Plant nurseries set out and gather thousands of potted plants by hand each season, and struggle to find people for it. We are a start-up and want a battery-powered mobile robot that picks a pot off the ground, carries it along the bed and sets it down at the right spacing. Growers must have the first units this season, so the robot has to be buildable in small numbers without a long wait for tooling. We will learn from those units, so parts must be easy to change.

It works outdoors on gravel and ground cloth, in sun, rain and mud, beside people. The grower lays reflective tape along the bed; the robot finds its rows from that and must notice people and obstacles ahead. Anyone nearby must be able to stop it without crouching, then push it away by hand. A pot must not fall when power goes. Pots are thin plastic with a rim. Growers expect a middle-priced machine: cost matters, but less than a lost season.

| Need | Target or limit |
|---|---|
| Volume | 60 a year |
| Payload | 10 kg |
| Pots, across just below the rim | 160 to 280 mm |
| Pots, ground to underside of rim | 150 to 220 mm |
| Carried pot above ground | at least 150 mm |
| Pace, hauls up to 5 m | 200 pots an hour |
| Travel speed | at least 1.8 m/s |
| Slope, loaded, on gravel | 5° |
| Overall width | at most 700 mm |
| Mass without pot | at most 55 kg, for two people |
| Battery supply | 24 V, 120 W average, 4 h |
| Air temperature | 0 to 43 °C |
| Stop control above ground | at least 700 mm |

The designer's answer:

**What pots and ground demand**

1. **Loads.** I budget 45 kg for the robot; my estimate of the pieces comes nearer 48. With a pot that is 58 kg, or 569 N. On gravel I assume a rolling resistance of 0.1 (57 N), and a 5° slope adds 50 N. At 200 pots an hour, each pot gets 18 s.

2. **Two driven wheels and a front roller.** Four driven wheels would scrub the cloth in every turn. A 100 mm castor with 40 mm of trail sweeps a 180 mm circle under the nose; a roller needs 102 mm. The roller must slide sideways in a turn, so it is smooth HDPE. Its drum and two end cones turn separately, because they run at different speeds in a curve. Even with the whole 569 N on it, the 15 mm stainless axle sees 285 N × 98.5 mm / 331 mm³ = 85 N/mm², under half its yield of about 190. A small rear roller, 15 mm off the ground, catches the robot if it rocks back.

3. **Wheel drives.** The wheels are 256 mm pneumatics. The slope needs 107 N / 2 × 0.128 m = 6.8 N m a wheel; each 200 W motor with a 22:1 gearbox gives 11 rated and 25 peak. 3300 rpm / 22 gives 2.0 m/s. The wheel overhangs its two 6004 bearings, so the outer one carries 285 × 46 / 22 = 596 N, well within its rating.

**Lifting and tipping**

4. **A swinging arm, not a mast.** The roller's front is 335 mm ahead of the wheel axle, so a straight-sided 280 mm pot must land with its centre at least 475 ahead. A vertical mast would carry it there all day, 191 mm beyond the roller's line. A 246 mm arm draws the pot back about 200 mm as it rises 196, so it travels about 73 mm beyond that line. Two links beside the arm make a parallelogram and keep the head level.

5. **Tipping at set-down.** I count head and pot together (16.4 kg) at 276 mm ahead of the roller. The other 41.6 kg balances them if its centre lies over 109 mm behind the roller. The wheels, 284 mm behind it, and the electronics box further back help, but where it lies has still to be summed from the pieces.

6. **Lift drive.** Holding needs 16.4 × 9.81 × 0.241 = 39 N m at the lowest point, about 40 with the arm. A 100 W motor, a 100:1 gearbox and a 12-to-36-tooth chain give 50 rated, 75 peak and 60°/s. The motor's 0.3 N m power-off brake holds 90 N m at the arm. Chain pull is 40 / 0.0546 = 733 N, so a bearing beyond the small sprocket shares it with the gearbox. The arm is a folded 4 mm aluminium channel on a turned hub with two 6902 bearings.

**Holding thin pots**

7. **Hang the pot by its rim.** Squeezing alone, at a friction of 0.3, needs 98 / (2 × 0.3) = 163 N on each side of a thin wall. A fork would have to dig under the pot. Two faceted stainless paddles close below the rim instead, and the rim rests on their edges. Eight holes at 14.5 mm pitch set their height.

8. **One motor for both paddles.** Two motors would need matching in software. One worm gearmotor turns an 18-tooth pinion and two meshing 48-tooth gears, so the paddles mirror each other. Of the 8 N m rated at the cranks each gear gets 4: 4 / 0.029 = 138 N in the link, and about 10 N m on a 70 mm lever with the link square to both. Braking at 3 m/s² asks for about 9 with the largest pot, if friction doesn't help; the link's angle there gives about 13. The worm holds the grip without current.

**Rows, people and rain**

9. **Sensing.** Four tape sensors sit at the corners of a tube frame, looking down and outward. A 270° laser scanner hangs at the right front, with its window 113 to 142 mm above the ground. A 15 mm plate below it takes knocks.

10. **Frame.** Seven steel tubes, 31.75 × 1.6, are welded into one frame that carries the sensors and serves as a handle. It stands in four sockets. The two rear towers float 2 mm each way until the frame is in, then are tightened.

11. **Stop.** A flag stands on a magnet over a Hall switch. Pulling it blocks every motor bridge, closes the lift brake and opens the supply relay. The wheels have no brake, so the robot can be pushed.

12. **Power and cables.** Two 24 V, 12 Ah packs in parallel sit low in the nose: 576 Wh / 120 W = 4.8 h. Outside leads end in IP67 plugs on a foam-sealed box. The arm's leads run in a slack bow over its hub. The arm's slot leaves the deck open, so the motors are IP65 and the floor pan drains.

**Making sixty a year**

- Chassis, arm, yoke, box and paddles: laser-cut, most of them folded. Every fold has an inside radius of at least one sheet thickness.
- Wheel and arm hubs, housings, axles, rollers: turned. Blocks, towers, leg sockets: milled.
- Gears: C45, hobbed.
- Chain case, pack guide, gear shield, flag ends: printed in PA12.
- Fenders: ABS, vacuum-formed as one drum that yields two, with 3° of draft.
- Sensor bodies and hoods: printed in PA12 and painted against the sun, with the seats for tube, window, hood and bayonet ring masked and dressed to size. At 240 of each a year they are the only pieces worth moulds, but the first units would have to wait for those. The shape already has its draft, so moulded ASA can follow once it has settled.
- Bought: motors, packs, wheels, scanner, computer, bearings, chain, latches, plugs.

**Assembly and service**

1. Floor pan, rear roller, side plates, roller brackets, scanner plate and guard.
2. The lift, built and chain-tensioned on the bench, then lowered in.
3. Wheel drives from outside; battery tray, deck, roof, towers finger-tight, door, front roller.
4. Head block, level links, grip drive, yoke with paddles, grip links, cover.
5. Electronics box, its lower plugs fitted through a rear hatch; fenders and wheels.
6. Scanner, frame, scanner cover, sensors, packs, flag.

Wheels come off outward past the fenders. The packs slide out under the front door and are changed as a pair.

**Against the brief**

- Volume: not shown, as suppliers have still to be asked for lead times. No piece waits for an injection mould, which would be the slowest tooling here; the printed sensor housings cost more apiece for it. The fenders still need their forming tool.
- Payload: the lift meets it by calculation, 40 N m against 50 rated; tipping waits for the balance sum above.
- Pot diameter: met for 160 to 280 mm; the shut paddles and pusher close on about 145 mm, and the open tips stand about 319 apart. Smaller pots would need other paddles.
- Pot height and carrying height: met, with 150 mm asked; 173 mm for a 150 mm pot, 175 for a 220 mm one with the paddles five holes higher. That change is by hand.
- Pace: to be tested. Four lift strokes of 1.2 s and two grip strokes of 1 s leave 11 s for driving, and backing slowly off the pot must fit into that too.
- Speed: met at 24 V, 2.0 m/s against 1.8; at the packs' lowest 21 V simple proportion gives only 1.76, so that has to be tested, and the gearing changed if it falls short.
- Slope: to be tested. The motors manage it at the assumed resistance, but the tyres' grip on gravel decides.
- Width: met, 613 mm against 700, from the left rear sensor to the screws of the scanner cover. I aimed at 610, but the guard already passes the roller bracket by 1 mm.
- Mass: met at about 48 kg against 55, though 3 over my budget and without the wheel brakes and bumper; to be weighed.
- Supply: 24 V met; average power and 4 h to be tested, as ageing eats the margin.
- Temperature: to be tested, above all the closed box at 43 °C.
- Stop control: height met, 805 mm against 700. Standing still after a stop on a hard slope: missed.
- Work beside people: missed while the robot backs, as nothing notices a person behind it. Ahead, not shown: neither the scanner, a measuring type, nor the flag's single Hall switch has a safety rating, so rated ones and the stopping distance have to be worked out.
- Power loss: the lift holds, 90 N m against 40; the worm's grip under shaking is to be tested.
- Sun, rain and mud: to be tested, above all the tape sensors and the box's seals; the ABS fenders need a skin of ASA.
- Easy change: to be timed on the first units.
- Cost: not costed.

Weak spots I can't accept: after a stop on a hard slope the robot can roll. Before release each wheel motor needs a power-off brake that holds on 5°, with a hand lever on the frame that frees both for pushing, only while it is held. The lift's 0.3 N m brake would be strong enough, as each motor has to hold 50 N × 0.128 m / 2 / 22 = 0.15 N m. But it makes the motor 8 mm longer, and the chain case leaves only 3. A shorter motor or another place for the brake has to be worked out, and a way for the lever's cables past the arm.

The scanner does not see straight behind, though the robot backs off every pot. Before release it needs a contact bumper across its tail that stops the wheels, and a reversing speed matched to it, which costs some pace. The bumper has to cover both wheels, 564 mm across, but the ends of a straight one behind the rear roller would stand in the rear sensors' view of the tape. Its shape, its give and the stopping distance have to be worked out together. The model has neither the wheel brakes with their lever nor the tail bumper.

One more stays open: the guard suits a slow bump; a full-speed hit stopped in 30 mm, about 3.9 kN, would put some 10 kN on one M6 screw and stretch it. Before release the gusset needs larger screws, or the guard a buffer.

design.py (build123d, millimetres) builds the pieces and their assembly, and ends with product, the parts list, where each made piece names the folder of its shop programs. Its other words: bodies: what moves as one, the first standing still; joins: how the copies of a body hold; joints: a tree, each at 0 in the pose drawn; stops: copies that meet at the end of a range; loops: pins that close a linkage; couples: gears, screws, belts and cables; rolls: how it runs on the floor; cables: drawn only; order: each copy with the way it comes from, and how far; show: about six seconds of the product at work; along: threaded on before the wire is fixed; carries: the load of its use; yearly: how many are made in a year; spec: the ratings, loads, sizes and flows of such a product; drives: what moves each axis; tools: tool points with their payload. Part 1 of 5:

FILE: design.py
"""The robot faces -y and its own left is +x. The wheel axle lies on y = 0. Chassis and head pieces are drawn where they stand."""
import math
from functools import cache

from build123d import *


# Wheels. Stations of the wheel drive count outward from the side plate.
TYRE_D, TYRE_W, RIM_D, RIM_W, BEAD_D = 256, 78, 126, 68, 102  # 10 inch tyre on a 4 inch rim
AXLE_Z, WHEEL_X, TREAD_BLOCKS = TYRE_D / 2, 243, 28
DISC_T, WHEEL_PCD, HUB_PILOT = 3, 66, 40
HOUSING_D, HOUSING_T, HOUSING_PCD, HOUSING_PILOT, BARREL_D = 116, 8, 100, 84, 56
MOTOR_FACE, MOTOR_PCD, MOTOR_SHAFT, MOTOR_KEY = -3, 68, 14, 5
AXLE_D, AXLE_KEY, KEY_AT, KEY_L = 20, 6, 78, 18  # key DIN 6885
WHEEL_BEARINGS, SEAL_AT, HUB_FLANGE, HUB_END = (25, 47), 60, 69, 90
FENDER_R, FENDER_X, FENDER_W, FENDER_Z, FENDER_T = 154, 181, 100, 162, 3
FENDER_FIX = [(-64, 170), (64, 170)]

# Chassis
SIDE_IN, SIDE_T = 158, 8
SIDE_OUT = SIDE_IN + SIDE_T
FLOOR_Z, FLOOR_T, FLOOR_FRONT, FLOOR_REAR = 55, 4, -231, 140
NOSE_Y, ROOF_Z, STEP_Y, DECK_Z, DECK_T = -256, 158, -122, 178, 2
RAMP = [(-36, DECK_Z), (30, 206)]
CROSS_Y, CROSS_T, CROSS_H = (-119, 51), 10, 28  # two cross members carry the lift between the side plates
HATCH_HALF, HATCH_Z, HATCH_T, HATCH_LAP = 110, (88, 142), 2, (18, 8)  # the opening to the drive bay and the box's plugs
TRAY_Z, TRAY_T, TRAY_REAR, GUIDE_T, GUIDE_H = 103, 3, -95, 10, 32
SLIDE_GAP = 0.5  # a side, where a folded piece slides in between coated faces
PACK_W, PACK_L, PACK_H, PACK_X, PACK_FRONT = 142, 148, 51, 86, -258
PACK_KEY_W, PACK_KEY_DEPTH, PACK_KEY_L, BLADES = 9, 6, 126, (-18, 8)  # the groove in one flank, and the poles off centre
DOOR_Y, DOOR_Z, DOOR_T, DOOR_HALF, DOOR_R = -262, 99, 1.5, 157, 16
HINGE_Y, HINGE_Z, HINGE_HALF, LEAF_W, LEAF_T = -180, 163, 150, 20, 1.2
LATCH_X, LATCH_PIVOT, KEEPER, KEEPER_D = 147, (-268, 145), (-266.5, 95), 6
ROLLER_D, ROLLER_Y, ROLLER_END_D, ROLLER_CREST, ROLLER_NECK = 102, -284, 44, 72, 152
ROLLER_Z, BRACKET_T, BRACKET_REAR = ROLLER_D / 2, 12, -238
PIN_D, SLEEVE_D, ROLLER_GAP, DRUM_SEAT = 15, 20, 0.5, 34  # fixed axles, paddle journals, the cones' sleeves and the drum's tolerance rings
DRUM_SEAT_L = 9.5  # deeper than its bearing is wide, so that the drum can grow in the heat
SKID_Y, SKID_Z, SKID_D, SKID_L, SKID_LEG_X, SKID_LEG_T, SKID_AXLE_D = 178, 47, 64, 130, 135, 15, 12
SKID_RAISE = 20  # second axle hole for rough ground
POST_X, POST_TOP, POST_T = (137, 175), 195, 6
TOWER_FLOAT = 2  # each way, so that the towers settle under the welded frame's struts
TOWER_FRONT = STEP_Y - DECK_T - TOWER_FLOAT

# Lift
PIVOT_Y, PIVOT_Z, ARM_L, ARM_LEAN = -70, 186, 246, 9
LIFT_RANGE = (-2, 70)  # a stroke of 197; at the top the head stays 25 from the bar
ARM_HALF, ARM_T, ARM_WEB, ARM_END_R, WRIST_END_R = 30, 4, 34, 25, 20
LEVEL_DY, LEVEL_DZ, LEVEL_W = 54, 30, 22  # the level links' offset from the arm
CHEEK_X, CHEEK_T, STOP_AT = 34, 8, (-41.5, 256)
STOP_D, STOP_NOSE = 12, 2  # the upper stop's rod, and how far each of its ends enters a cheek
BUFFER_Y, BUFFER_Z, BUFFER_POST_D = -149, 152.5, 16  # the lower stop stands on the floor pan, between the packs
ARM_HUB_D, ARM_HUB_PCD, SPROCKET_PCD = 48, 38, 60
CHAIN_PITCH, CHAIN_ROLLER, SPROCKET_T, BIG_TEETH, SMALL_TEETH = 9.525, 6.35, 5.3, 36, 12  # ISO 606 06B-1
CHAIN_PIN_D, CHAIN_PIN_L = 3.28, 13.5  # ISO 606 06B-1
LIFT_MOTOR_AT, LIFT_MOTOR_X, LIFT_MOTOR_PCD, LIFT_BRACKET_T = (-58, 89), 13, 40, 5
LIFT_SPIGOT, LIFT_SHAFT, LIFT_RING_R, LIFT_RECESS, LIFT_BORE = 22, 12, 31, 56, 53
LIFT_LUG, LIFT_LUG_Z, LIFT_BASE_TOP = 35, 70, 80
OUTBOARD_X, OUTBOARD_L = -13, 12  # the bearing beyond the small sprocket takes half of the chain's pull
TAKE_UP, SPROCKET_L = 2, 14  # the motor's bracket slides up or down in the cheeks' slots to tension the chain
CASE_R, CASE_WAIST, CASE_HALF, CASE_WALL, CASE_SKIRT, CASE_POSTS = 61.5, 27, 11.8, 1.5, 100, [(-15, 46), (15, 46)]
HOME_AT, VANE_R = (-40, 194), 38  # the arm's vane covers the switch all the way down, and frees it only at the top
WRIST_Y = PIVOT_Y - ARM_L * math.sin(math.radians(ARM_LEAN))
WRIST_Z = PIVOT_Z + ARM_L * math.cos(math.radians(ARM_LEAN))

# Gripper head
YOKE_Y, YOKE_T, YOKE_TOP, YOKE_CHIN, YOKE_HALF, YOKE_LEG, YOKE_FOOT = -148, 6, 461, 412, 156, (100, 132), 226
YOKE_FRONT, YOKE_BEND = YOKE_Y - YOKE_T, 1.5 * YOKE_T
YOKE_DOWEL_D, YOKE_DOWEL_L, YOKE_DOWEL_HOLE = 5, 12, 5.1
COVER_HALF, COVER_TOP, COVER_T, COVER_NOTCH, COVER_REAR = 77, 489, 2, 6, -84
BLOCK_HALF, BLOCK_TOP, BLOCK_FLANGE = 25, 454, (32, -135)
SHAFT_X, SHAFT_Y, SHAFT_SQUARE, SHAFT_HOLE_PITCH = 129, -221, 16, 14.5
SHAFT_PLATE_Z, SHAFT_FOOT_Z, PLATE_T, SHAFT_SHOULDER = 450, 230, 8, 434
LEVER_D, LEVER_L, LEVER_TOP, CAP_D, CAP_H, CAP_FLUTES = 70, 70, 477, 74, 20, 12
LEVER_KEY, LEVER_KEY_L, LEVER_KEYSEAT, LEVER_KEYWAY = 5, 16, 3, 2.3  # key DIN 6885
MODULE, GEAR_TEETH, PINION_TEETH, GEAR_W, GEAR_Y, BACKLASH = 1.5, 48, 18, 10, -112, 0.1
CRANK_R, CRANK_LEAN, GRIP_LINK_W, GRIP_RANGE = 29, 22, 12, (-84, 54)  # each paddle swings 27 degrees out and 21 in, and closes well short of the toggle
TARGET_R, TARGET_TURN, PINION_KEY = 20, 74, 3  # the hole in a crank gear that the shut switch senses
GEAR_HUB_D, GEAR_HUB_L, GEAR_WEB = 28, 4.5, 1  # the hub takes two ball bearings, with a web between them
GEAR_DECK_X, GEAR_DECK_REAR, SHIELD_FRONT, SHIELD_T = (-78, 112), -71, -132, 2
GEAR_X, GEAR_Z = MODULE * GEAR_TEETH / 2, LEVER_TOP - GEAR_W
PINION_X = GEAR_X + MODULE * (GEAR_TEETH + PINION_TEETH) / 2
CRANK_X, CRANK_Y = GEAR_X - CRANK_R * math.sin(math.radians(CRANK_LEAN)), GEAR_Y - CRANK_R * math.cos(math.radians(CRANK_LEAN))
GRIP_LINK_L = math.hypot(SHAFT_X - CRANK_X, SHAFT_Y + LEVER_L - CRANK_Y)
PADDLE_Z, PADDLE_H, PADDLE_T, CLAMP_H, CLAMP_T, CLAMP_X = 294, 58, 3, 54, 4, 104
PADDLE_LINE = [(CLAMP_X, -206), (CLAMP_X, -274), (120, -304), (109, -340), (94, -373), (74, -403)]
POT_Y, POT_BASE, POT_R, POT_RIM_R, POT_FOOT_R, POT_RIM_H = -318, 171, 105, 121, 85, 12
PADDLE_TOP = PADDLE_Z + PADDLE_H / 2
PUSHER_Y, PUSHER_T, PUSHER_STEP, CARRIER_Z, CARRIER_T = POT_Y + POT_R, 2, 16, 283, 3

# Tube frame and boundary sensors
TUBE_D, TUBE_WALL, TUBE_BEND, COPE_D = 31.75, 1.6, 50, 32
SOCKET_D, SOCKET_BORE, TUBE_PLUG_D, TUBE_PLUG_L, VENT_Z = 44, 32.4, 28.4, 22, 110
HEIGHT, BAR_Y, BAR_HALF = 533, -42, 187
LEG_X, LEG_Y, LEG_KNEE, LEG_FEET = 210, -233, 335, {1: 62, -1: 282}
STRUT_X, STRUT_Y, STRUT_KNEE, STRUT_FOOT, TOWER_TOP, COLLAR_Z = 160, -56, 360, 302, 234, 290
FRONT_EYE, FRONT_DOWN, FRONT_OUT = (247, -307, 389), 38, 10
REAR_EYE, REAR_DOWN, REAR_OUT = (260, 110, 306), 48, 22
SENSOR_L, SENSOR_D, SENSOR_BODY_L, NECK_L, SENSOR_WALL = 140, 88, 92, 22, 2.6
HOOD_D, HOOD_BORE, HOOD_BEAD, HOOD_LAP, HOOD_PCD, HOOD_TURNS = 84, 72, 137.5, 4, 74, (-20, 100, 220)
WINDOW_D, WINDOW_T, WINDOW_AT = 64, 3, 104
EYE_BOARD_D, EYE_BOARD_AT, EYE_BOARD_FIX, EYE_PLUG = 60, 45, 25, 8
BAFFLE_BORES, BAFFLE_T, BAFFLE_FOOT = (15, 29), 1.2, 6
SEAL_GAP, SEAL_FOAM = 2, 3  # foam seals of the sensor necks and the box, squeezed by a third
HOOD_SEAT = SENSOR_BODY_L - HOOD_LAP

# Laser scanner
SCAN_X, SCAN_Y, SCAN_HALF, SCAN_Z = -243, -307, 51, (92, 248)
SHROUD_R, SHROUD_T, SHROUD_Z, SHROUD_BROW, SHROUD_SLOPE = 66, 1.2, 159, 251, 11
MAST_Y, MAST_T, MAST_TOP, GUARD_TOP, GUARD_T, SOCKET_H = -234, 10, 276, 84, 15, 28
GUSSET_REAR, SCAN_PORTS, SCAN_PORT_Y, SCAN_PORT_H = -192, (-33, -11, 11, 33), 38, 12  # M12 sockets

# Electronics box and stop flag
BOX_HALF, BOX_FRONT, BOX_REAR, BOX_Z, BOX_TOP, BOX_BROW, BOX_KNEE = 176, 76, 186, 165, 496, 132, 400
BOX_T, LID_T, SKIRT_Z, SKIRT_NOTCH = 3, 2, 142, (105, 9)
BOX_FLANGE_X, BOX_FLANGE_REAR, BOX_FOOT = BOX_HALF - LID_T - SEAL_GAP, BOX_FRONT + 29, BOX_Z + 2 * BOX_T + 0.5
BOX_SEAM = BOX_TOP - LID_T - SEAL_GAP
BOARD_W, BOARD_H, BOARD_Z, BOARD_T, STANDOFF_L = 220, 140, 275, 1.6, 8
BOARD_HOLES = [(x, y) for x in (-105, -55, 0, 55, 105) for y in (-65, 65)] + [(-105, 0), (105, 0)]
COMPUTER_Z, COMPUTER_HOLES = 420, [(x, y) for x in (-45, 45) for y in (-32, 32)]
FLAG_Y, FLAG_TOP, FLAG_D, FLAG_ROD, FLAG_FOOT_H, FLAG_SEAT_T = 105, 805, 48, 6.35, 36, 4

PITCH, FINE_PITCH = {3: 0.5, 4: 0.7, 5: 0.8, 6: 1, 8: 1.25}, 1  # proximity switches are M8 x 1, IEC 60947-5-2
CLEAR = {3: 3.4, 4: 4.5, 5: 5.5, 6: 6.6, 8: 9}
SUNK_R = 1.12  # radius of the seat of an ISO 10642 head, in thread diameters
BEARINGS = {6004: (20, 27, 42, 12), 6002: (15, 20.4, 32, 9), 6001: (12, 17, 28, 8), 6902: (15, 19.2, 28, 7), 6900: (10, 14, 22, 6), 6800: (10, 12.9, 19, 5)}
PRESS = 0.02  # a bored seat is this much under its bearing
CLINCH = {4: (5.4, 7.9), 5: (6.4, 8.7)}
UP, DOWN, FRONT, REAR = (0, 0, 1), (0, 0, -1), (0, -1, 0), (0, 1, 0)
SIDES = (1, -1)
ON, UNDER = (Align.CENTER, Align.CENTER, Align.MIN), (Align.CENTER, Align.CENTER, Align.MAX)


# ---------------------------------------------------------------- places

def at(point, way):
    """A seat for a screw or fitting: z points out of the work."""
    return Location(Plane(point, z_dir=way))


def pair(x, spots, way=1):
    """Seats on both sides at (y, z), left first, facing outward or (way -1) inward."""
    return [at((side * x, y, z), (side * way, 0, 0)) for side in SIDES for y, z in spots]


def both(spots, way):
    """Seats at the given points and at their mirror images, left first."""
    return [at((side * x, y, z), way) for side in SIDES for x, y, z in spots]


def ring(pcd, z, count=4, start=45, flip=False):
    turns = [math.radians(start + 360 * k / count) for k in range(count)]
    return [at((pcd / 2 * math.cos(t), pcd / 2 * math.sin(t), z), DOWN if flip else UP) for t in turns]


def each(frames, places):
    return [frame * place for frame in frames for place in places]


def behind(places, depth):
    """The seats on the far side of a wall, for nuts."""
    return [place * Pos(0, 0, -depth) * Rot(180, 0, 0) for place in places]


def flip(point, side):
    return Vector(side * point.X, point.Y, point.Z)


def aim(down, out, forward):
    down, out = math.radians(down), math.radians(out)
    return Vector(math.cos(down) * math.sin(out), -forward * math.cos(down) * math.cos(out), -math.sin(down))


def sensor_place(neck, way, side):
    """z along the line of sight from the neck, x to the upper side."""
    neck, way = flip(neck, side), flip(way, side)
    return Location(Plane(neck, x_dir=Vector(UP) - way * way.Z, z_dir=way))


FRONT_AIM, REAR_AIM = aim(FRONT_DOWN, FRONT_OUT, 1), aim(REAR_DOWN, REAR_OUT, -1)
FRONT_NECK, REAR_NECK = Vector(FRONT_EYE) - FRONT_AIM * SENSOR_L, Vector(REAR_EYE) - REAR_AIM * SENSOR_L
SIDE_TUBE = [FRONT_NECK + FRONT_AIM * (NECK_L - SEAL_GAP), FRONT_NECK - FRONT_AIM * 55, REAR_NECK - REAR_AIM * 60, REAR_NECK + REAR_AIM * (NECK_L - SEAL_GAP)]
RIDGE = (SIDE_TUBE[2] - SIDE_TUBE[1]).normalized()
LEG_NODE, BAR_NODE, STRUT_NODE = SIDE_TUBE[1] + RIDGE * 47, SIDE_TUBE[1] + RIDGE * 92, REAR_NECK - REAR_AIM * 26
BAR_KNEE = Vector(BAR_HALF, BAR_Y, HEIGHT - TUBE_D / 2)
SENSORS = [sensor_place(neck, way, side) for neck, way in ((FRONT_NECK, FRONT_AIM), (REAR_NECK, REAR_AIM)) for side in SIDES]

WHEELS = [Rot(0, 0, turn) * Pos(SIDE_OUT, 0, AXLE_Z) * Rot(0, 90, 0) for turn in (0, 180)]
WHEEL_MOTORS = [wheel * Pos(0, 0, MOTOR_FACE) * Rot(0, 0, turn) for wheel, turn in zip(WHEELS, (0, 180))]
WHEEL_MID = WHEEL_X - SIDE_OUT
ROLLERS = pair(0, [(ROLLER_Y, ROLLER_Z)])
SKID = at((0, SKID_Y, SKID_Z), (1, 0, 0))
ARM = Pos(0, PIVOT_Y, PIVOT_Z) * Rot(ARM_LEAN, 0, 0)
ARM_HUB = ARM * Rot(0, 90, 0)
LIFT_MOTOR = Pos(LIFT_MOTOR_X, *LIFT_MOTOR_AT) * Rot(0, -90, 0)
CHAIN_LINE = Vector(0, LIFT_MOTOR_AT[0] - PIVOT_Y, LIFT_MOTOR_AT[1] - PIVOT_Z)
OUTBOARD = LIFT_MOTOR * Pos(0, 0, LIFT_MOTOR_X - OUTBOARD_X)
CASES = [Location(Plane((0, PIVOT_Y, PIVOT_Z), x_dir=CHAIN_LINE.cross(Vector(side, 0, 0)), z_dir=(side, 0, 0))) for side in SIDES]
LEVEL_FOOT, LEVEL_HEAD = (PIVOT_Y + LEVEL_DY, PIVOT_Z + LEVEL_DZ), (WRIST_Y + LEVEL_DY, WRIST_Z + LEVEL_DZ)
LEVEL_X = CHEEK_X + CHEEK_T
SHAFTS = [Pos(side * SHAFT_X, SHAFT_Y, 0) for side in SIDES]
CLAMPS = [Pos(0, 0, PADDLE_Z) * Rot(0, turn, 0) for turn in (0, 180)]
GEARS = [Pos(side * GEAR_X, GEAR_Y, GEAR_Z) * Rot(0, 0, 90 / GEAR_TEETH - side * CRANK_LEAN) for side in SIDES]
CRANK = Rot(0, 0, -90 / GEAR_TEETH)  # a quarter pitch off a tooth, so that two like gears mesh as mirror images
TARGET = CRANK * Rot(0, 0, -TARGET_TURN) * Pos(0, -TARGET_R, 0)
GRIP_MOTOR, PINION_TURN = Pos(PINION_X, GEAR_Y, BLOCK_TOP), Rot(0, 0, (90 + CRANK_LEAN * GEAR_TEETH) / PINION_TEETH)
CRANK_PINS = both([(CRANK_X, CRANK_Y, LEVER_TOP)], UP)
LEVER_PINS = both([(SHAFT_X, SHAFT_Y + LEVER_L, LEVER_TOP)], UP)
GRIP_LINKS = [Location(Plane(a.position + Vector(0, 0, 1), x_dir=b.position - a.position, z_dir=UP)) for a, b in zip(CRANK_PINS, LEVER_PINS)]
PANEL_WAY = Vector(0, BOX_BROW - BOX_REAR, BOX_TOP - BOX_KNEE).normalized()
PANEL = Location(Plane((0, BOX_REAR, BOX_KNEE), x_dir=(-1, 0, 0), z_dir=Vector(-1, 0, 0).cross(PANEL_WAY)))
BOARD, COMPUTER = (Location(Plane((0, BOX_FRONT + STANDOFF_L, z), x_dir=(-1, 0, 0), z_dir=REAR)) for z in (BOARD_Z, COMPUTER_Z))
FLAG = Pos(0, FLAG_Y, BOX_TOP)
SHROUD_LID = Location(Plane((SCAN_X, SCAN_Y - SHROUD_R, SHROUD_BROW), x_dir=(1, 0, 0), z_dir=UP)) * Rot(SHROUD_SLOPE, 0, 0)

# Screws of the chassis
SIDE_MID = SIDE_IN + SIDE_T / 2
FLOOR_SCREWS = both([(SIDE_MID, y, FLOOR_Z - FLOOR_T) for y in (-190, -140, 20, 115)], DOWN)
CROSS_FEET = [at((x, y, FLOOR_Z - FLOOR_T), DOWN) for y in CROSS_Y for x in (70, 0, -70)]
CROSS_ENDS = pair(SIDE_OUT, [(y, FLOOR_Z + CROSS_H * k / 4) for y in CROSS_Y for k in (1, 3)])
CHEEK_SCREWS = [at((side * (CHEEK_X + CHEEK_T / 2), y + way * CROSS_T / 2, FLOOR_Z + CROSS_H / 2), (0, way, 0)) for side in SIDES for y, way in zip(CROSS_Y, (-1, 1))]
HATCH_SCREWS = both([(HATCH_HALF + 10, FLOOR_REAR + HATCH_T, z) for z in (92, 134)], REAR)
TRAY_SCREWS = pair(SIDE_OUT, [(-185, 85), (-140, 85)])
ROOF_SCREWS = both([(SIDE_MID, -150, ROOF_Z + DECK_T)], UP)
DECK_SCREWS = both([(SIDE_MID, 55, RAMP[1][1] + DECK_T)], UP)
TOWER_SCREWS = both([(SIDE_MID, y, POST_TOP) for y in (-106, -89)], UP)
POST_SCREWS = both([(x, TOWER_FRONT - POST_T, 186) for x in (145, 167)], FRONT)
BRACKET_SCREWS = pair(SIDE_OUT + BRACKET_T, [(-247, z) for z in (81, 114, 147)])
ROLLER_SCREWS = pair(SIDE_OUT + BRACKET_T, [(ROLLER_Y, ROLLER_Z)])
KEEPERS = pair(SIDE_OUT + BRACKET_T - 40, [KEEPER])
HINGE_SCREWS = [at((x, HINGE_Y + 12, ROOF_Z + DECK_T + LEAF_T), UP) for x in (-120, -40, 40, 120)]
LATCH_SCREWS = both([(LATCH_X, DOOR_Y + DOOR_T, z) for z in (118, 132)], REAR)
BUFFER, BUFFER_FOOT = at((0, BUFFER_Y, BUFFER_Z), UP), at((0, BUFFER_Y, FLOOR_Z - FLOOR_T), DOWN)
GUIDE_SCREWS = [at((0, y, TRAY_Z + GUIDE_T), UP) for y in (-220, -180)]
CONTACTS = [Pos(side * PACK_X, TRAY_REAR - TRAY_T, TRAY_Z + PACK_H / 2) * Rot(90, 0, 90 - 90 * side) for side in SIDES]
CONTACT_SCREWS = both([(PACK_X + dx, TRAY_REAR, TRAY_Z + PACK_H / 2) for dx in (-24, 24)], REAR)
FOOT_SCREWS = [at((SIDE_IN, y, 64), (-1, 0, 0)) for y in (-220, -207)]
MAST_SCREWS = [at((-SIDE_IN, MAST_Y + MAST_T / 2, z), (1, 0, 0)) for z in (108, 127, 146)]
GUSSET_SCREWS = [at((-SIDE_IN, y, GUARD_TOP - GUARD_T / 2), (1, 0, 0)) for y in (-218, -201)]
SKID_LEG_SCREWS = both([(SKID_LEG_X + SKID_LEG_T / 2, FLOOR_REAR - FLOOR_T, z) for z in (85, 130)], FRONT)
SKID_SCREWS = pair(SKID_LEG_X + SKID_LEG_T, [(SKID_Y, SKID_Z)])
FENDER_SCREWS = pair(FENDER_X + FENDER_T, FENDER_FIX)
HOUSING_SCREWS, MOTOR_SCREWS = ring(HOUSING_PCD, HOUSING_T), ring(MOTOR_PCD, HOUSING_T, start=0)
WHEEL_BOLTS = ring(WHEEL_PCD, WHEEL_MID + DISC_T)

# Screws of the lift and the head
LIFT_MOTOR_SCREWS = ring(LIFT_MOTOR_PCD, LIFT_BRACKET_T)
LIFT_LUG_SCREWS = pair(LEVEL_X, [(LIFT_MOTOR_AT[0] + side * LIFT_LUG, LIFT_LUG_Z) for side in SIDES])
OUTBOARD_SET = at((OUTBOARD_X - OUTBOARD_L / 2, LIFT_MOTOR_AT[0], LIFT_MOTOR_AT[1] - LIFT_RING_R), DOWN)
ARM_SCREWS = ring(ARM_HUB_PCD, ARM_HALF) + ring(ARM_HUB_PCD, -ARM_HALF, flip=True)
SPROCKET_SCREWS = ring(SPROCKET_PCD, -SPROCKET_T / 2, flip=True)
PIVOT_ENDS, STOP_SCREWS = pair(LEVEL_X, [(PIVOT_Y, PIVOT_Z)]), pair(LEVEL_X, [STOP_AT])
LEVEL_FEET, LEVEL_HEADS, WRISTS = pair(LEVEL_X, [LEVEL_FOOT]), pair(LEVEL_X, [LEVEL_HEAD]), pair(BLOCK_HALF, [(WRIST_Y, WRIST_Z)])
CASE_SCREWS = [Pos(x, y, LEVEL_X) for x, y in CASE_POSTS]
ROD_SCREW = at((0, LEVEL_HEAD[0] + 14, LEVEL_HEAD[1]), REAR)
HOME_SWITCH = at((-ARM_HALF - 1, *HOME_AT), (-1, 0, 0))
HEAD_SCREWS = both([(24, YOKE_FRONT - 2 * COVER_T, z) for z in (422, 441)], FRONT)
YOKE_DOWELS, YOKE_FIX = both([(24, YOKE_FRONT, 431.5)], FRONT), at((0, YOKE_FRONT, 431.5), FRONT)
COVER_SCREWS = both([(57, YOKE_FRONT - COVER_T, 433)], FRONT)
SHAFT_PLATE_SCREWS = both([(SHAFT_X + dx, YOKE_Y, SHAFT_PLATE_Z + PLATE_T / 2) for dx in (-6, 6)], REAR)
SHAFT_FOOT_SCREWS = both([(x, YOKE_Y, SHAFT_FOOT_Z + PLATE_T / 2) for x in (109, 123)], REAR)
GEAR_DECK_SCREWS = both([(17, y, BLOCK_TOP + PLATE_T) for y in (-138, -82)], UP)
GRIP_MOTOR_SCREWS = ring(50, PLATE_T)
GEAR_PINS = both([(GEAR_X, GEAR_Y, BLOCK_TOP + PLATE_T)], UP)
GEAR_SHIM = GEAR_Z - GEAR_HUB_L - BLOCK_TOP - PLATE_T
GEAR_BEARINGS = (GEAR_SHIM, GEAR_SHIM + BEARINGS[6900][3] + GEAR_WEB)
SHIELD_SCREWS = [at((x, y, LEVER_TOP + 1 + SHIELD_T), UP) for x, y in ((-70, -79), (0, -77), (80, -77))]
SHUT_SWITCH = at((*tuple((GEARS[1] * Rot(0, 0, -GRIP_RANGE[1]) * TARGET).position)[:2], GEAR_Z - 1), DOWN)
PINION_SET = at((0, 10, -4), REAR)
CARRIER_SCREWS = both([(116, YOKE_FRONT - CARRIER_T, z) for z in (254, 266)], FRONT)
PUSHER_KNOBS = both([(18, PUSHER_Y + 26, CARRIER_Z + PUSHER_T)], UP)
PUSHER_SEATS = PUSHER_KNOBS + [Pos(0, PUSHER_STEP, 0) * p for p in PUSHER_KNOBS]
PADDLE_STUDS = [at((CLAMP_X - PADDLE_T, y, z), (1, 0, 0)) for y in (-256, -216) for z in (-9, 9)]

# Screws of the frame, the scanner and the box
SOCKET_SCREWS = [at((dx - LEG_X, MAST_Y + MAST_T / 2, LEG_FEET[-1]), UP) for dx in (-8, 8)]
TUBE_FEET = [Vector(side * LEG_X, LEG_Y, LEG_FEET[side]) for side in SIDES] + [Vector(side * STRUT_X, STRUT_Y, STRUT_FOOT) for side in SIDES]
FRAME_SCREWS = [at(foot + Vector(way) * SOCKET_D / 2 + Vector(0, 0, 14), way) for foot, side in zip(TUBE_FEET, SIDES * 2) for way in (FRONT, (side, 0, 0))]
POST_ENDS = both([(STRUT_X, STRUT_Y, STRUT_FOOT)], UP) + both([(STRUT_X, STRUT_Y, TOWER_TOP - 12)], DOWN)
GUARD_SCREWS = [at((x, MAST_Y + MAST_T / 2, GUARD_TOP - GUARD_T), DOWN) for x in (-296, -250, -204)]
CRADLE_SCREWS = [at((SCAN_X + dx, MAST_Y - 3, z), FRONT) for dx in (-32, 32) for z in (180, 250)]
SCANNER_SCREWS = [at((SCAN_X + side * (SCAN_HALF + 3), y, z), (side, 0, 0)) for side in SIDES for y, z in ((-290, 180), (-266, 215))]
SHROUD_SCREWS = [at((SCAN_X + side * SHROUD_R, MAST_Y + MAST_T / 2, z), (side, 0, 0)) for side in SIDES for z in (170, 215)]
HOOD_SCREWS = [Rot(0, 0, turn) * at((HOOD_PCD / 2, 0, HOOD_SEAT - 3), DOWN) for turn in HOOD_TURNS]
NECK_SCREW = at((20.6, 0, 10), (1, 0, 0))
EYE_SCREWS = [Pos(0, side * EYE_BOARD_FIX, EYE_BOARD_AT + BOARD_T) for side in SIDES]
BOX_SCREWS = both([(SIDE_MID, y, BOX_Z + BOX_T) for y in (120, 165)], UP)
LID_SCREWS = pair(BOX_HALF, [(BOX_FRONT + 19, z) for z in (260, 400)])
EAR_SCREWS = pair(BOX_HALF + SLIDE_GAP + BOX_T, [(150, 210)])
BOARD_SEATS = [BOARD * Pos(x, y, 0) for x, y in BOARD_HOLES] + [COMPUTER * Pos(x, y, 0) for x, y in COMPUTER_HOLES]
STANDOFFS = [seat * Pos(0, 0, -STANDOFF_L) for seat in BOARD_SEATS]
SCREEN, SELECTOR = PANEL * Pos(8, 66, 0), PANEL * Pos(30, 22, 0)
BUTTONS = [PANEL * Pos(x, 22, 0) for x in (-35, 80, 108)]
SCREEN_STUDS = [SCREEN * Pos(x, y, 0) * Rot(180, 0, 0) for x in (-38, 38) for y in (-20, 20)]
LAMP, ANTENNA, BEEPER = (at((x, FLAG_Y, BOX_TOP), UP) for x in (-117, 110, 60))

# Ways of the cables, and the sockets of the drive board from the robot's right to its left
SCANNER_WAY, HOME_WAY, ARM_WAY = at((-SIDE_OUT, -76, 140), (-1, 0, 0)), at((-84, -52, DECK_Z + DECK_T), UP), (0, 158)
STRUT_BEND = Vector(STRUT_X, STRUT_Y, STRUT_KNEE)
STRUT_RUN = (STRUT_NODE - STRUT_BEND).normalized()
STRUT_BACK = (Vector(-1, 1, 0) - STRUT_RUN * STRUT_RUN.dot(Vector(-1, 1, 0))).normalized()
STRUT_WAYS = [at(flip(STRUT_BEND + STRUT_RUN * 45 + STRUT_BACK * TUBE_D / 2, side), flip(STRUT_BACK, side)) for side in SIDES]
WAY_D, WIDE_WAY_D = 14, 22  # each passes its lead's far plug; the grommets are slit, and go in afterwards
GROMMETS, WIDE_GROMMETS = [HOME_WAY, *STRUT_WAYS], each([ARM], pair(ARM_HALF, [ARM_WAY])) + [SCANNER_WAY]
WHEEL_PLUG, LIFT_PLUG, GRIP_PLUG = at((0, 41, -73), REAR), at((0, 35, -80), REAR), at((0, 0, -49), DOWN)  # each in its motor's own frame
LOWER_SOCKETS = ["scanner", "right wheel", "right pack", "home switch", "shut switch", "grip", "left pack", "left wheel", "lift"]
UPPER_SOCKETS = ["right sensors", "lamp", "home button", "start button", "flag switch", "computer", "power switch", "beeper", "left sensors"]
SOCKET_PITCH, SOCKET_ROWS, BRIDGE_Y = 22, (-52, 52), -30
MOTORS = {"right wheel": "RW", "grip": "GRIP", "left wheel": "LW", "lift": "LIFT"}
SOCKETS = {name: ((4 - k) * SOCKET_PITCH, y) for row, y in zip((LOWER_SOCKETS, UPPER_SOCKETS), SOCKET_ROWS) for k, name in enumerate(row)}
BRAKE_SOCKET = (-90, 20)

# Every outside lead plugs into a sealed socket in the box's floor or front wall. A socket is (its hole, its plug's thread).
POWER_PORT, SIGNAL_PORT, PORT_Y, PORT_PITCH, PORT_H, PLUG_L = (20, 16), (16, 12), 118, 32, 9, 28
PORTS = {**{name: at(((k - 4) * PORT_PITCH, PORT_Y, BOX_Z), DOWN) for k, name in enumerate(LOWER_SOCKETS)}, "scanner data": at((-144, 98, BOX_Z), DOWN),
         **dict(zip(("left sensors", "right sensors"), both([(125, BOX_FRONT, 378)], FRONT)))}
HEAVY = [*MOTORS, "right pack", "left pack"]
POWER_PORTS, SIGNAL_PORTS = ([place for name, place in PORTS.items() if (name in HEAVY) == heavy] for heavy in (True, False))


# ---------------------------------------------------------------- features

def outline(corners, mode=Mode.ADD):
    """Draws a closed outline in the open sketch. A corner is (x, y) or (x, y, radius)."""
    spots, runs = [Vector(*c[:2]) for c in corners], []
    for k, here in enumerate(spots):
        if len(corners[k]) < 3 or not corners[k][2]:
            runs.append([here])
            continue
        a, b, radius = (spots[k - 1] - here).normalized(), (spots[(k + 1) % len(spots)] - here).normalized(), corners[k][2]
        half = math.radians(a.get_angle(b)) / 2
        leg, crest = radius / math.tan(half), radius / math.sin(half) - radius
        runs.append([here + a * leg, here + (a + b).normalized() * crest, here + b * leg])
    edges = []
    for run, after in zip(runs, runs[1:] + runs[:1]):
        if len(run) == 3:
            edges.append(Edge.make_three_point_arc(*run))
        if (after[0] - run[-1]).length > 1e-6:
            edges.append(Edge.make_line(run[-1], after[0]))
    face = Face(Wire(edges))
    add(face if face.normal_at().Z > 0 else -face, mode=mode)


def strip(line, thickness, radius):
    """Draws the section of a folded sheet: the metal lies to the left of the line. A third number is that bend's own inside radius."""
    spots = [Vector(*p[:2]) for p in line]
    ways = [(b - a).normalized() for a, b in zip(spots, spots[1:])]
    near, far = [], []
    for k, spot in enumerate(spots):
        a, b = ways[max(k - 1, 0)], ways[min(k, len(ways) - 1)]
        across = spot + Vector(-a.Y - b.Y, a.X + b.X) * (thickness / (1 + a.dot(b)))
        turn, inside = a.cross(b).Z, line[k][2] if len(line[k]) > 2 else radius
        radii = (0, 0) if abs(turn) < 1e-9 else (inside + thickness, inside) if turn > 0 else (inside, inside + thickness)
        near.append((spot.X, spot.Y, radii[0]))
        far.append((across.X, across.Y, radii[1]))
    outline(near + far[::-1])


def fold(start, end, first, second, thickness, radius=None):
    """Adds a bend about the line start to end, from the direction first round to second. Its inside radius is one thickness unless given."""
    start, end, first, inside = Vector(start), Vector(end), Vector(first).normalized(), radius or thickness
    axis, outside = Axis(start, first.cross(Vector(second))), inside + thickness
    section = Wire.make_polygon([start + first * inside, start + first * outside, end + first * outside, end + first * inside])
    add(Solid.revolve(Face(section), first.get_angle(Vector(second)), axis))


def lathe(profile):
    """Revolves a profile of (diameter, z) about Z. A third number is a chamfer at that corner, a fourth a radius."""
    spots, corners = [Vector(p[0] / 2, p[1]) for p in profile], []
    for k, (here, given) in enumerate(zip(spots, profile)):
        if len(given) == 3:
            corners += [tuple(here + (other - here).normalized() * given[2])[:2] for other in (spots[k - 1], spots[(k + 1) % len(spots)])]
        else:
            corners.append((here.X, here.Y, *given[3:]))
    with BuildSketch(Plane.XZ) as section:
        outline(corners)
    revolve(section.sketch, Axis.Z)


def block(x, y, z, mode=Mode.ADD):
    """A box between two values on each axis."""
    with Locations((sum(x) / 2, sum(y) / 2, sum(z) / 2)):
        Box(abs(x[1] - x[0]), abs(y[1] - y[0]), abs(z[1] - z[0]), mode=mode)


def boss(places, diameter, start, end, mode=Mode.ADD):
    """A cylinder under each seat, between two depths."""
    with Locations(*[place * Pos(0, 0, -start) for place in places]):
        Cylinder(diameter / 2, end - start, align=UNDER, mode=mode)


def drill(places, diameter, start, end):
    boss(places, diameter, start, end, Mode.SUBTRACT)


def tap(places, size, start, length):
    """A blind metric thread, with its core hole three pitches deeper."""
    drill(places, size, start, start + length)
    drill(places, round(size - PITCH[size], 1), start, start + length + 3 * PITCH[size])


def pilot(places, start, length):
    """A cored hole, with draft, for a tapping screw of 2.9."""
    with Locations(*[place * Pos(0, 0, -start) for place in places]):
        Cone(1.05, 1.2, length, align=UNDER, mode=Mode.SUBTRACT)


def countersink(places, size, depth):
    """A clearance hole with the seat of an ISO 10642 head."""
    drill(places, CLEAR[size], 0, depth)
    with Locations(*places):
        Cone(CLEAR[size] / 2, SUNK_R * size, SUNK_R * size - CLEAR[size] / 2, align=UNDER, mode=Mode.SUBTRACT)


def lead_in(places, diameter, size=0.5):
    """Chamfers the mouth of a bore."""
    with Locations(*places):
        Cone(diameter / 2, diameter / 2 + size, size, align=UNDER, mode=Mode.SUBTRACT)


def hexagon(across_flats, start, end, mode=Mode.ADD):
    with BuildSketch(Plane.XY.offset(start)) as section:
        RegularPolygon(across_flats / 2, 6, major_radius=False)
    extrude(section.sketch, end - start, mode=mode)


def involute(teeth):
    """Draws a spur gear of 20 degrees with a tooth on +x."""
    pitch = MODULE * teeth / 2
    base, tip, root = pitch * math.cos(math.radians(20)), pitch + MODULE, pitch - 1.25 * MODULE
    roll = lambda r: math.tan(a := math.acos(min(base / r, 1))) - a
    half = lambda r: (math.pi * MODULE / 2 - BACKLASH) / (2 * pitch) + roll(pitch) - roll(r)
    polar = lambda r, a: Vector(r * math.cos(a), r * math.sin(a))
    radii, edges = [max(base, root) + (tip - max(base, root)) * (k / 4) ** 1.5 for k in range(5)], []
    for k in range(teeth):
        mid, step = math.tau * k / teeth, math.tau / teeth
        for hand in SIDES:
            edges.append(Edge.make_spline([polar(r, mid + hand * half(r)) for r in radii]))
            if base > root:
                edges.append(Edge.make_line(polar(root, mid + hand * half(root)), polar(base, mid + hand * half(root))))
        edges.append(Edge.make_three_point_arc(*(polar(tip, mid + f * half(tip)) for f in (-1, 0, 1))))
        edges.append(Edge.make_three_point_arc(polar(root, mid + half(root)), polar(root, mid + step / 2), polar(root, mid + step - half(root))))
    face = Face(Wire.combine(edges)[0])
    add(face if face.normal_at().Z > 0 else -face)


# ---------------------------------------------------------------- chassis

def side_plate(side):
    mine = lambda places: [p for p in places if p.position.X * side > 0]
    with BuildPart() as part:
        with BuildSketch(Plane.YZ.offset(side * SIDE_IN)):
            outline([(NOSE_Y, FLOOR_Z, 5), (FLOOR_REAR, FLOOR_Z, 5), (BOX_REAR - 4, 145, 5), (BOX_REAR - 4, BOX_Z, 4), (BOX_FRONT - 2, BOX_Z, 4),
                     (BOX_FRONT - 2, RAMP[1][1], 2), (*RAMP[1], 6), RAMP[0], (STEP_Y, DECK_Z, 2), (STEP_Y, ROOF_Z, 3), (NOSE_Y, ROOF_Z, 5)])
        extrude(amount=side * SIDE_T)
        wheel = WHEELS[side < 0]
        drill([wheel], HOUSING_PILOT + 0.3, 0, SIDE_T)
        drill(each([wheel], HOUSING_SCREWS), 6, HOUSING_T, HOUSING_T + SIDE_T)
        drill(mine(BRACKET_SCREWS), 6, BRACKET_T, BRACKET_T + SIDE_T)
        drill(mine(TRAY_SCREWS + CROSS_ENDS), CLEAR[5], 0, SIDE_T)
        drill(mine(pair(SIDE_OUT, FENDER_FIX)), 5, 0, SIDE_T)
        tap(mine(FLOOR_SCREWS), 5, FLOOR_T, 14)
        tap(mine(ROOF_SCREWS + DECK_SCREWS), 4, DECK_T, 10)
        tap(mine(TOWER_SCREWS), 5, POST_TOP - DECK_Z, 15)
        tap(mine(BOX_SCREWS), 5, BOX_T, 11)
        countersink(mine(FOOT_SCREWS + MAST_SCREWS), 5, SIDE_T)
        if side < 0:
            countersink(GUSSET_SCREWS, 6, SIDE_T)
            drill([SCANNER_WAY], WIDE_WAY_D, 0, SIDE_T)
    return part.part


def make_left_side_plate():
    return side_plate(1)


def make_right_side_plate():
    return side_plate(-1)


def make_floor_pan():
    under, start, end = FLOOR_Z - FLOOR_T, FLOOR_FRONT + 2 * FLOOR_T + 2, FLOOR_REAR - 2 * FLOOR_T - 2
    with BuildPart() as part:
        with BuildSketch(Plane.YZ):
            strip([(FLOOR_FRONT, TRAY_Z - TRAY_T), (FLOOR_FRONT, under), (FLOOR_REAR, under), (FLOOR_REAR, BOX_Z - 1)], FLOOR_T, FLOOR_T)
        extrude(amount=SIDE_IN - 1, both=True)
        block((-SIDE_OUT - 3, SIDE_OUT + 3), (start, end), (under, FLOOR_Z))
        with BuildSketch(Plane.XZ.offset(-FLOOR_REAR)):
            with Locations((0, sum(HATCH_Z) / 2)):
                RectangleRounded(2 * HATCH_HALF, HATCH_Z[1] - HATCH_Z[0], 8)
        extrude(amount=FLOOR_T, mode=Mode.SUBTRACT)
        with BuildSketch(Plane.XY.offset(under)):
            with Locations(*[(side * 100, y) for side in SIDES for y in (-175, -95, 25, 100)], (0, LIFT_MOTOR_AT[0])):
                SlotOverall(50, 10)  # drains
        extrude(amount=FLOOR_T, mode=Mode.SUBTRACT)
        drill(HATCH_SCREWS, CLINCH[5][0], HATCH_T, HATCH_T + FLOOR_T)
        drill(FLOOR_SCREWS + CROSS_FEET + SKID_LEG_SCREWS, CLEAR[5], 0, FLOOR_T)
        drill([BUFFER_FOOT], CLEAR[6], 0, FLOOR_T)
    return part.part


def make_service_hatch():
    """It opens the drive bay to a hand or a hose."""
    with BuildPart() as part:
        with BuildSketch(Plane.XZ.offset(-FLOOR_REAR)):
            with Locations((0, sum(HATCH_Z) / 2)):
                RectangleRounded(2 * (HATCH_HALF + HATCH_LAP[0]), HATCH_Z[1] - HATCH_Z[0] + 2 * HATCH_LAP[1], 6)
        extrude(amount=-HATCH_T)
        drill(HATCH_SCREWS, CLEAR[5], 0, HATCH_T)
    return part.part


def make_cross_member():
    """Drawn in the front place; the rear one is the same."""
    front = lambda places: [p for p in places if p.position.Y < 0]
    with BuildPart() as part:
        with BuildSketch(Plane.XZ.offset(-CROSS_Y[0])):
            with Locations((0, FLOOR_Z + CROSS_H / 2)):
                RectangleRounded(2 * SIDE_IN, CROSS_H, 1)
        extrude(amount=CROSS_T / 2, both=True)
        drill(front(CHEEK_SCREWS), CLEAR[5], 0, CROSS_T)
        tap(front(CROSS_ENDS), 5, SIDE_T, 10)
        tap(front(CROSS_FEET), 5, FLOOR_T, 14)
    return part.part


def make_battery_tray():
    under, edge, flange = TRAY_Z - TRAY_T, SIDE_IN - SLIDE_GAP - 2 * TRAY_T, (-200, -125)
    with BuildPart() as part:
        with BuildSketch(Plane.YZ):
            strip([(PACK_FRONT, under), (TRAY_REAR, under), (TRAY_REAR, TRAY_Z + PACK_H - 4)], TRAY_T, TRAY_T)
        extrude(amount=edge - 2, both=True)
        block((-edge, edge), flange, (under, TRAY_Z))
        for side in SIDES:
            fold((side * edge, flange[0], under - TRAY_T), (side * edge, flange[1], under - TRAY_T), UP, (side, 0, 0), TRAY_T)
            block((side * (edge + TRAY_T), side * (edge + 2 * TRAY_T)), flange, (76, under - TRAY_T))
        block((-46, 46), (TRAY_REAR - 17, TRAY_REAR), (under, ROOF_Z), Mode.SUBTRACT)  # room for chain case and cheeks
        drill(TRAY_SCREWS, CLINCH[5][0], SIDE_T, SIDE_T + SLIDE_GAP + TRAY_T)
        drill(GUIDE_SCREWS, CLINCH[4][0], GUIDE_T, GUIDE_T + TRAY_T)
        drill(CONTACT_SCREWS, CLEAR[4], 0, TRAY_T)
        drill(behind(CONTACTS, TRAY_T), WIDE_WAY_D, 0, TRAY_T)
        drill([BUFFER], BUFFER_POST_D + 2, 0, BUFFER_Z - under)
    return part.part


def make_pack_guide():
    """Its ribs run in the packs' grooves. A pack that is upside down or back to front stops on them, 120 short of the blades."""
    half, reach, start = PACK_X - PACK_W / 2 - SLIDE_GAP, PACK_X - PACK_W / 2 + PACK_KEY_DEPTH - 1, PACK_FRONT + PACK_L - PACK_KEY_L + 6
    with BuildPart() as part:
        with BuildSketch(Plane.XY.offset(TRAY_Z)):
            outline([(-5, -254, 2), (5, -254, 2), (half, start - 4, 10), (half, -130, 3), (-half, -130, 3), (-half, start - 4, 10)])
        extrude(amount=GUIDE_H)
        with BuildSketch(Plane.YZ):
            middle, side = TRAY_Z + PACK_H / 2, PACK_KEY_W / 2 - 1
            outline([(start, middle - 1.5), (start + 8, middle - side), (-134, middle - side), (-134, middle + side), (start + 8, middle + side), (start, middle + 1.5)])
        extrude(amount=reach, both=True)
        with BuildSketch(Plane.XY.offset(TRAY_Z + GUIDE_T)):
            outline([(3 - half, start, 6), (half - 3, start, 6), (half - 3, -134, 3), (3 - half, -134, 3)])
        extrude(amount=GUIDE_H, mode=Mode.SUBTRACT)
        drill(GUIDE_SCREWS, CLEAR[4], 0, GUIDE_T)
        drill([BUFFER], BUFFER_POST_D + 2, 0, BUFFER_Z - TRAY_Z)
    return part.part


def make_buffer_post():
    return axle(BUFFER_POST_D, (BUFFER_Z - FLOOR_Z) / 2, 6, 15)


def make_battery_roof():
    with BuildPart() as part:
        with BuildSketch(Plane.YZ):
            strip([(HINGE_Y + 3, ROOF_Z), (STEP_Y, ROOF_Z), (STEP_Y, DECK_Z + DECK_T)], DECK_T, DECK_T)
        extrude(amount=SIDE_OUT, both=True)
        block((-LEVEL_X - 2, LEVEL_X + 2), (STEP_Y - 12, STEP_Y), (ROOF_Z, DECK_Z + DECK_T), Mode.SUBTRACT)  # the arm swings down into this notch
        drill(ROOF_SCREWS, CLEAR[4], 0, DECK_T)
        drill(HINGE_SCREWS, CLINCH[4][0], LEAF_T, LEAF_T + DECK_T)
        drill([BUFFER], 21, BUFFER_Z - ROOF_Z - DECK_T, 0)
    return part.part


def make_deck():
    with BuildPart() as part:
        with BuildSketch(Plane.YZ):
            strip([(STEP_Y, DECK_Z), RAMP[0], RAMP[1], (BOX_FRONT - 1, RAMP[1][1])], DECK_T, DECK_T)
        extrude(amount=SIDE_OUT + 3, both=True)
        block((-56, 56), (STEP_Y, RAMP[1][0] + 8), (DECK_Z, 220), Mode.SUBTRACT)  # slot for cheeks and links
        drill(DECK_SCREWS, CLEAR[4], 0, DECK_T)
        drill([HOME_WAY], WAY_D, 0, DECK_T)
        drill(TOWER_SCREWS, CLEAR[5], POST_TOP - DECK_Z - DECK_T, POST_TOP - DECK_Z)
    return part.part


def make_corner_post():
    with BuildPart() as part:
        with BuildSketch(Plane.XZ.offset(-TOWER_FRONT)):
            outline([(POST_X[0], ROOF_Z + 4, 1), (POST_X[1], ROOF_Z + 4, 1), (POST_X[1], POST_TOP, 2), (POST_X[0], POST_TOP, 2)])
        extrude(amount=POST_T)
        drill(POST_SCREWS[:2], CLEAR[4], 0, POST_T)
    return part.part


def strut_tower(side):
    base, front, rear = DECK_Z + DECK_T, TOWER_FRONT, STRUT_Y + 14
    with BuildPart() as part:
        with BuildSketch(Plane.YZ.offset(POST_X[0])):
            outline([(rear, base), (rear, TOWER_TOP, 2), (STRUT_Y - 14, TOWER_TOP, 2), (STRUT_Y - 14, POST_TOP, 9), (front, POST_TOP), (front, base)])
        extrude(amount=POST_X[1] - POST_X[0])
        drill(TOWER_SCREWS[:2], 5 + 2 * TOWER_FLOAT, 0, POST_TOP - base)
        tap(POST_SCREWS[:2], 4, POST_T, 12)
        drill(POST_ENDS[2:3], CLEAR[6], 0, 12)
        drill(POST_ENDS[2:3], 12, base - TOWER_TOP + 12, 0)
        if side < 0:
            mirror(about=Plane.YZ, mode=Mode.REPLACE)
    return part.part


def make_left_strut_tower():
    return strut_tower(1)


def make_right_strut_tower():
    return strut_tower(-1)

def make_strut_post():
    length = COLLAR_Z - TOWER_TOP
    with BuildPart() as part:
        lathe([(0, 0), (14, 0, 0.5), (14, length, 0.5), (0, length)])
        tap([at((0, 0, length), UP), at((0, 0, 0), DOWN)], 6, 0, 15)
    return part.part


def make_strut_collar():
    floor = STRUT_FOOT - COLLAR_Z
    with BuildPart() as part:
        lathe([(CLEAR[6], 0), (SOCKET_D, 0, 1), (SOCKET_D, 34, 1), (SOCKET_BORE, 34, 1), (SOCKET_BORE, floor), (CLEAR[6], floor)])
        drill([Pos(-STRUT_X, -STRUT_Y, -COLLAR_Z) * p for p in FRAME_SCREWS[4:6]], 6, 0, 10)
    return part.part


def make_leg_foot():
    base = FLOOR_Z + 1
    with BuildPart() as part:
        with BuildSketch(Plane.XY.offset(base)):
            outline([(SIDE_OUT, LEG_Y - 2), (LEG_X, LEG_Y - 2), (LEG_X, LEG_Y + 20), (LEG_X - 20, -200, 6), (SIDE_OUT, -200)])
        extrude(amount=16)
        with BuildSketch(Plane.XY.offset(base)):
            with Locations((LEG_X, LEG_Y)):
                RegularPolygon(SOCKET_D / 2, 8, major_radius=False, rotation=22.5)
        extrude(amount=30)
        fillet([e for e in part.edges().filter_by(Axis.Z) if e.center().Z < base + 9 and LEG_X - 24 < e.center().X and (Vector(LEG_X, LEG_Y, e.center().Z) - e.center()).length < 23.5], 7)
        mouth = [at((LEG_X, LEG_Y, base + 30), UP)]
        drill(mouth, SOCKET_BORE, 0, base + 30 - LEG_FEET[1])
        lead_in(mouth, SOCKET_BORE, 1)
        drill(mouth, 7, 0, 30)  # drain
        tap(FOOT_SCREWS, 5, SIDE_T, 14)
        drill(FRAME_SCREWS[:2], 6, 0, 10)
    return part.part


def make_roller_bracket():
    with BuildPart() as part:
        with BuildSketch(Plane.YZ.offset(SIDE_OUT)):
            outline([(BRACKET_REAR, 68, 6), (BRACKET_REAR, ROOF_Z, 3), (-266, ROOF_Z, 4), (-278, 104, 30), (ROLLER_Y - 27, ROLLER_Z - 4, 19), (ROLLER_Y + 3, ROLLER_Z - 27, 19)])
        extrude(amount=BRACKET_T)
        drill(BRACKET_SCREWS[:3], CLEAR[6], 0, BRACKET_T)
        drill(ROLLER_SCREWS[:1], CLEAR[8], 0, BRACKET_T)
        drill(pair(SIDE_OUT + BRACKET_T, [KEEPER])[:1], KEEPER_D - 0.03, 0, BRACKET_T)
    return part.part


def make_roller_drum():
    seat, width, half = DRUM_SEAT - PRESS, DRUM_SEAT_L, ROLLER_CREST
    with BuildPart() as part:
        lathe([(seat, -half, 0.5), (ROLLER_D, -half, 0.5), (ROLLER_D, half, 0.5), (seat, half, 0.5), (seat, half - width), (25, half - width), (25, width - half), (seat, width - half)])
    return part.part


def make_roller_cone():
    bore, start, end = SLEEVE_D + 0.4, ROLLER_CREST + ROLLER_GAP, SIDE_OUT - ROLLER_GAP
    with BuildPart() as part:
        lathe([(bore, start, 0.5), (ROLLER_D, start, 0.5), (ROLLER_D, start + 8, 0, 30), (ROLLER_END_D, ROLLER_NECK, 0, 20), (ROLLER_END_D, end, 1), (bore, end, 0.5)])
    return part.part


def axle(diameter, half, size, depth, edge=0.5):
    """A plain axle about Z with a tapped hole in each end."""
    with BuildPart() as part:
        lathe([(0, -half), (diameter, -half, edge), (diameter, half, edge), (0, half)])
        tap([at((0, 0, half), UP), at((0, 0, -half), DOWN)], size, 0, depth)
    return part.part


def spacer(bore, diameter, length):
    with BuildPart() as part:
        lathe([(bore, 0, 0.3), (diameter, 0, 0.3), (diameter, length, 0.3), (bore, length, 0.3)])
    return part.part


def make_roller_axle():
    return axle(PIN_D, SIDE_OUT, 8, 16)


def make_roller_spacer():
    return spacer(PIN_D + 0.2, SLEEVE_D, 2 * (ROLLER_CREST - BEARINGS[6002][3]))


def make_roller_sleeve():
    return spacer(PIN_D + 0.2, SLEEVE_D, SIDE_OUT - ROLLER_CREST)


def make_battery_door():
    top = ROOF_Z + DECK_T
    with BuildPart() as part:
        with BuildSketch(Plane.YZ):
            strip([(HINGE_Y - 3.5, top), (DOOR_Y, top), (DOOR_Y, DOOR_Z)], DOOR_T, DOOR_R - DOOR_T)
        extrude(amount=DOOR_HALF, both=True)
        drill(LATCH_SCREWS, CLEAR[3], 0, DOOR_T)
    return part.part


def make_stabiliser_leg():
    with BuildPart() as part:
        with BuildSketch(Plane.YZ.offset(SKID_LEG_X)):
            outline([(FLOOR_REAR, 140, 2), (FLOOR_REAR, 64, 6), (SKID_Y - 8, SKID_Z - 12, 10), (SKID_Y + 12, SKID_Z - 12, 10), (SKID_Y + 12, 90, 20), (SKID_Y - 6, 140, 4)])
        extrude(amount=SKID_LEG_T)
        drill(pair(SKID_LEG_X + SKID_LEG_T, [(SKID_Y, SKID_Z + dz) for dz in (0, SKID_RAISE)])[:2], CLEAR[6], 0, SKID_LEG_T)
        tap(SKID_LEG_SCREWS[:2], 5, FLOOR_T, 14)
    return part.part


def make_stabiliser_axle():
    return axle(SKID_AXLE_D, SKID_LEG_X, 6, 13)


def make_stabiliser_roller():
    half, bore = SKID_L / 2, SKID_AXLE_D + 0.3
    with BuildPart() as part:
        lathe([(bore, -half), (34, -half), (SKID_D, -half + 28, 0, 30), (SKID_D, half - 28, 0, 30), (34, half), (bore, half)])
    return part.part


def make_stabiliser_spacer():
    return spacer(SKID_AXLE_D + 0.2, 18, SKID_LEG_X - SKID_L / 2 - 0.5)


def fender_form(wall, depth=FENDER_W):
    """The fender's outer face less a wall, as a whole drum about Z that opens toward +Z with 3 degrees of draft."""
    across = lambda z: 2 * (FENDER_R - wall + (z - FENDER_W) * math.tan(math.radians(3)))
    return [(0, wall), (across(wall), wall, 0, 22 - wall), (across(depth), depth), (0, depth)]


def make_fender():
    with BuildPart() as part:
        outer, inner = fender_form(0), fender_form(FENDER_T)
        lathe(outer[:3] + inner[2::-1])
        block((AXLE_Z - FENDER_Z, FENDER_R), (-FENDER_R, FENDER_R), (0, FENDER_W), Mode.SUBTRACT)
        drill([Pos(AXLE_Z - z, y, FENDER_T) for y, z in FENDER_FIX], CLEAR[5], 0, FENDER_T)
    return part.part
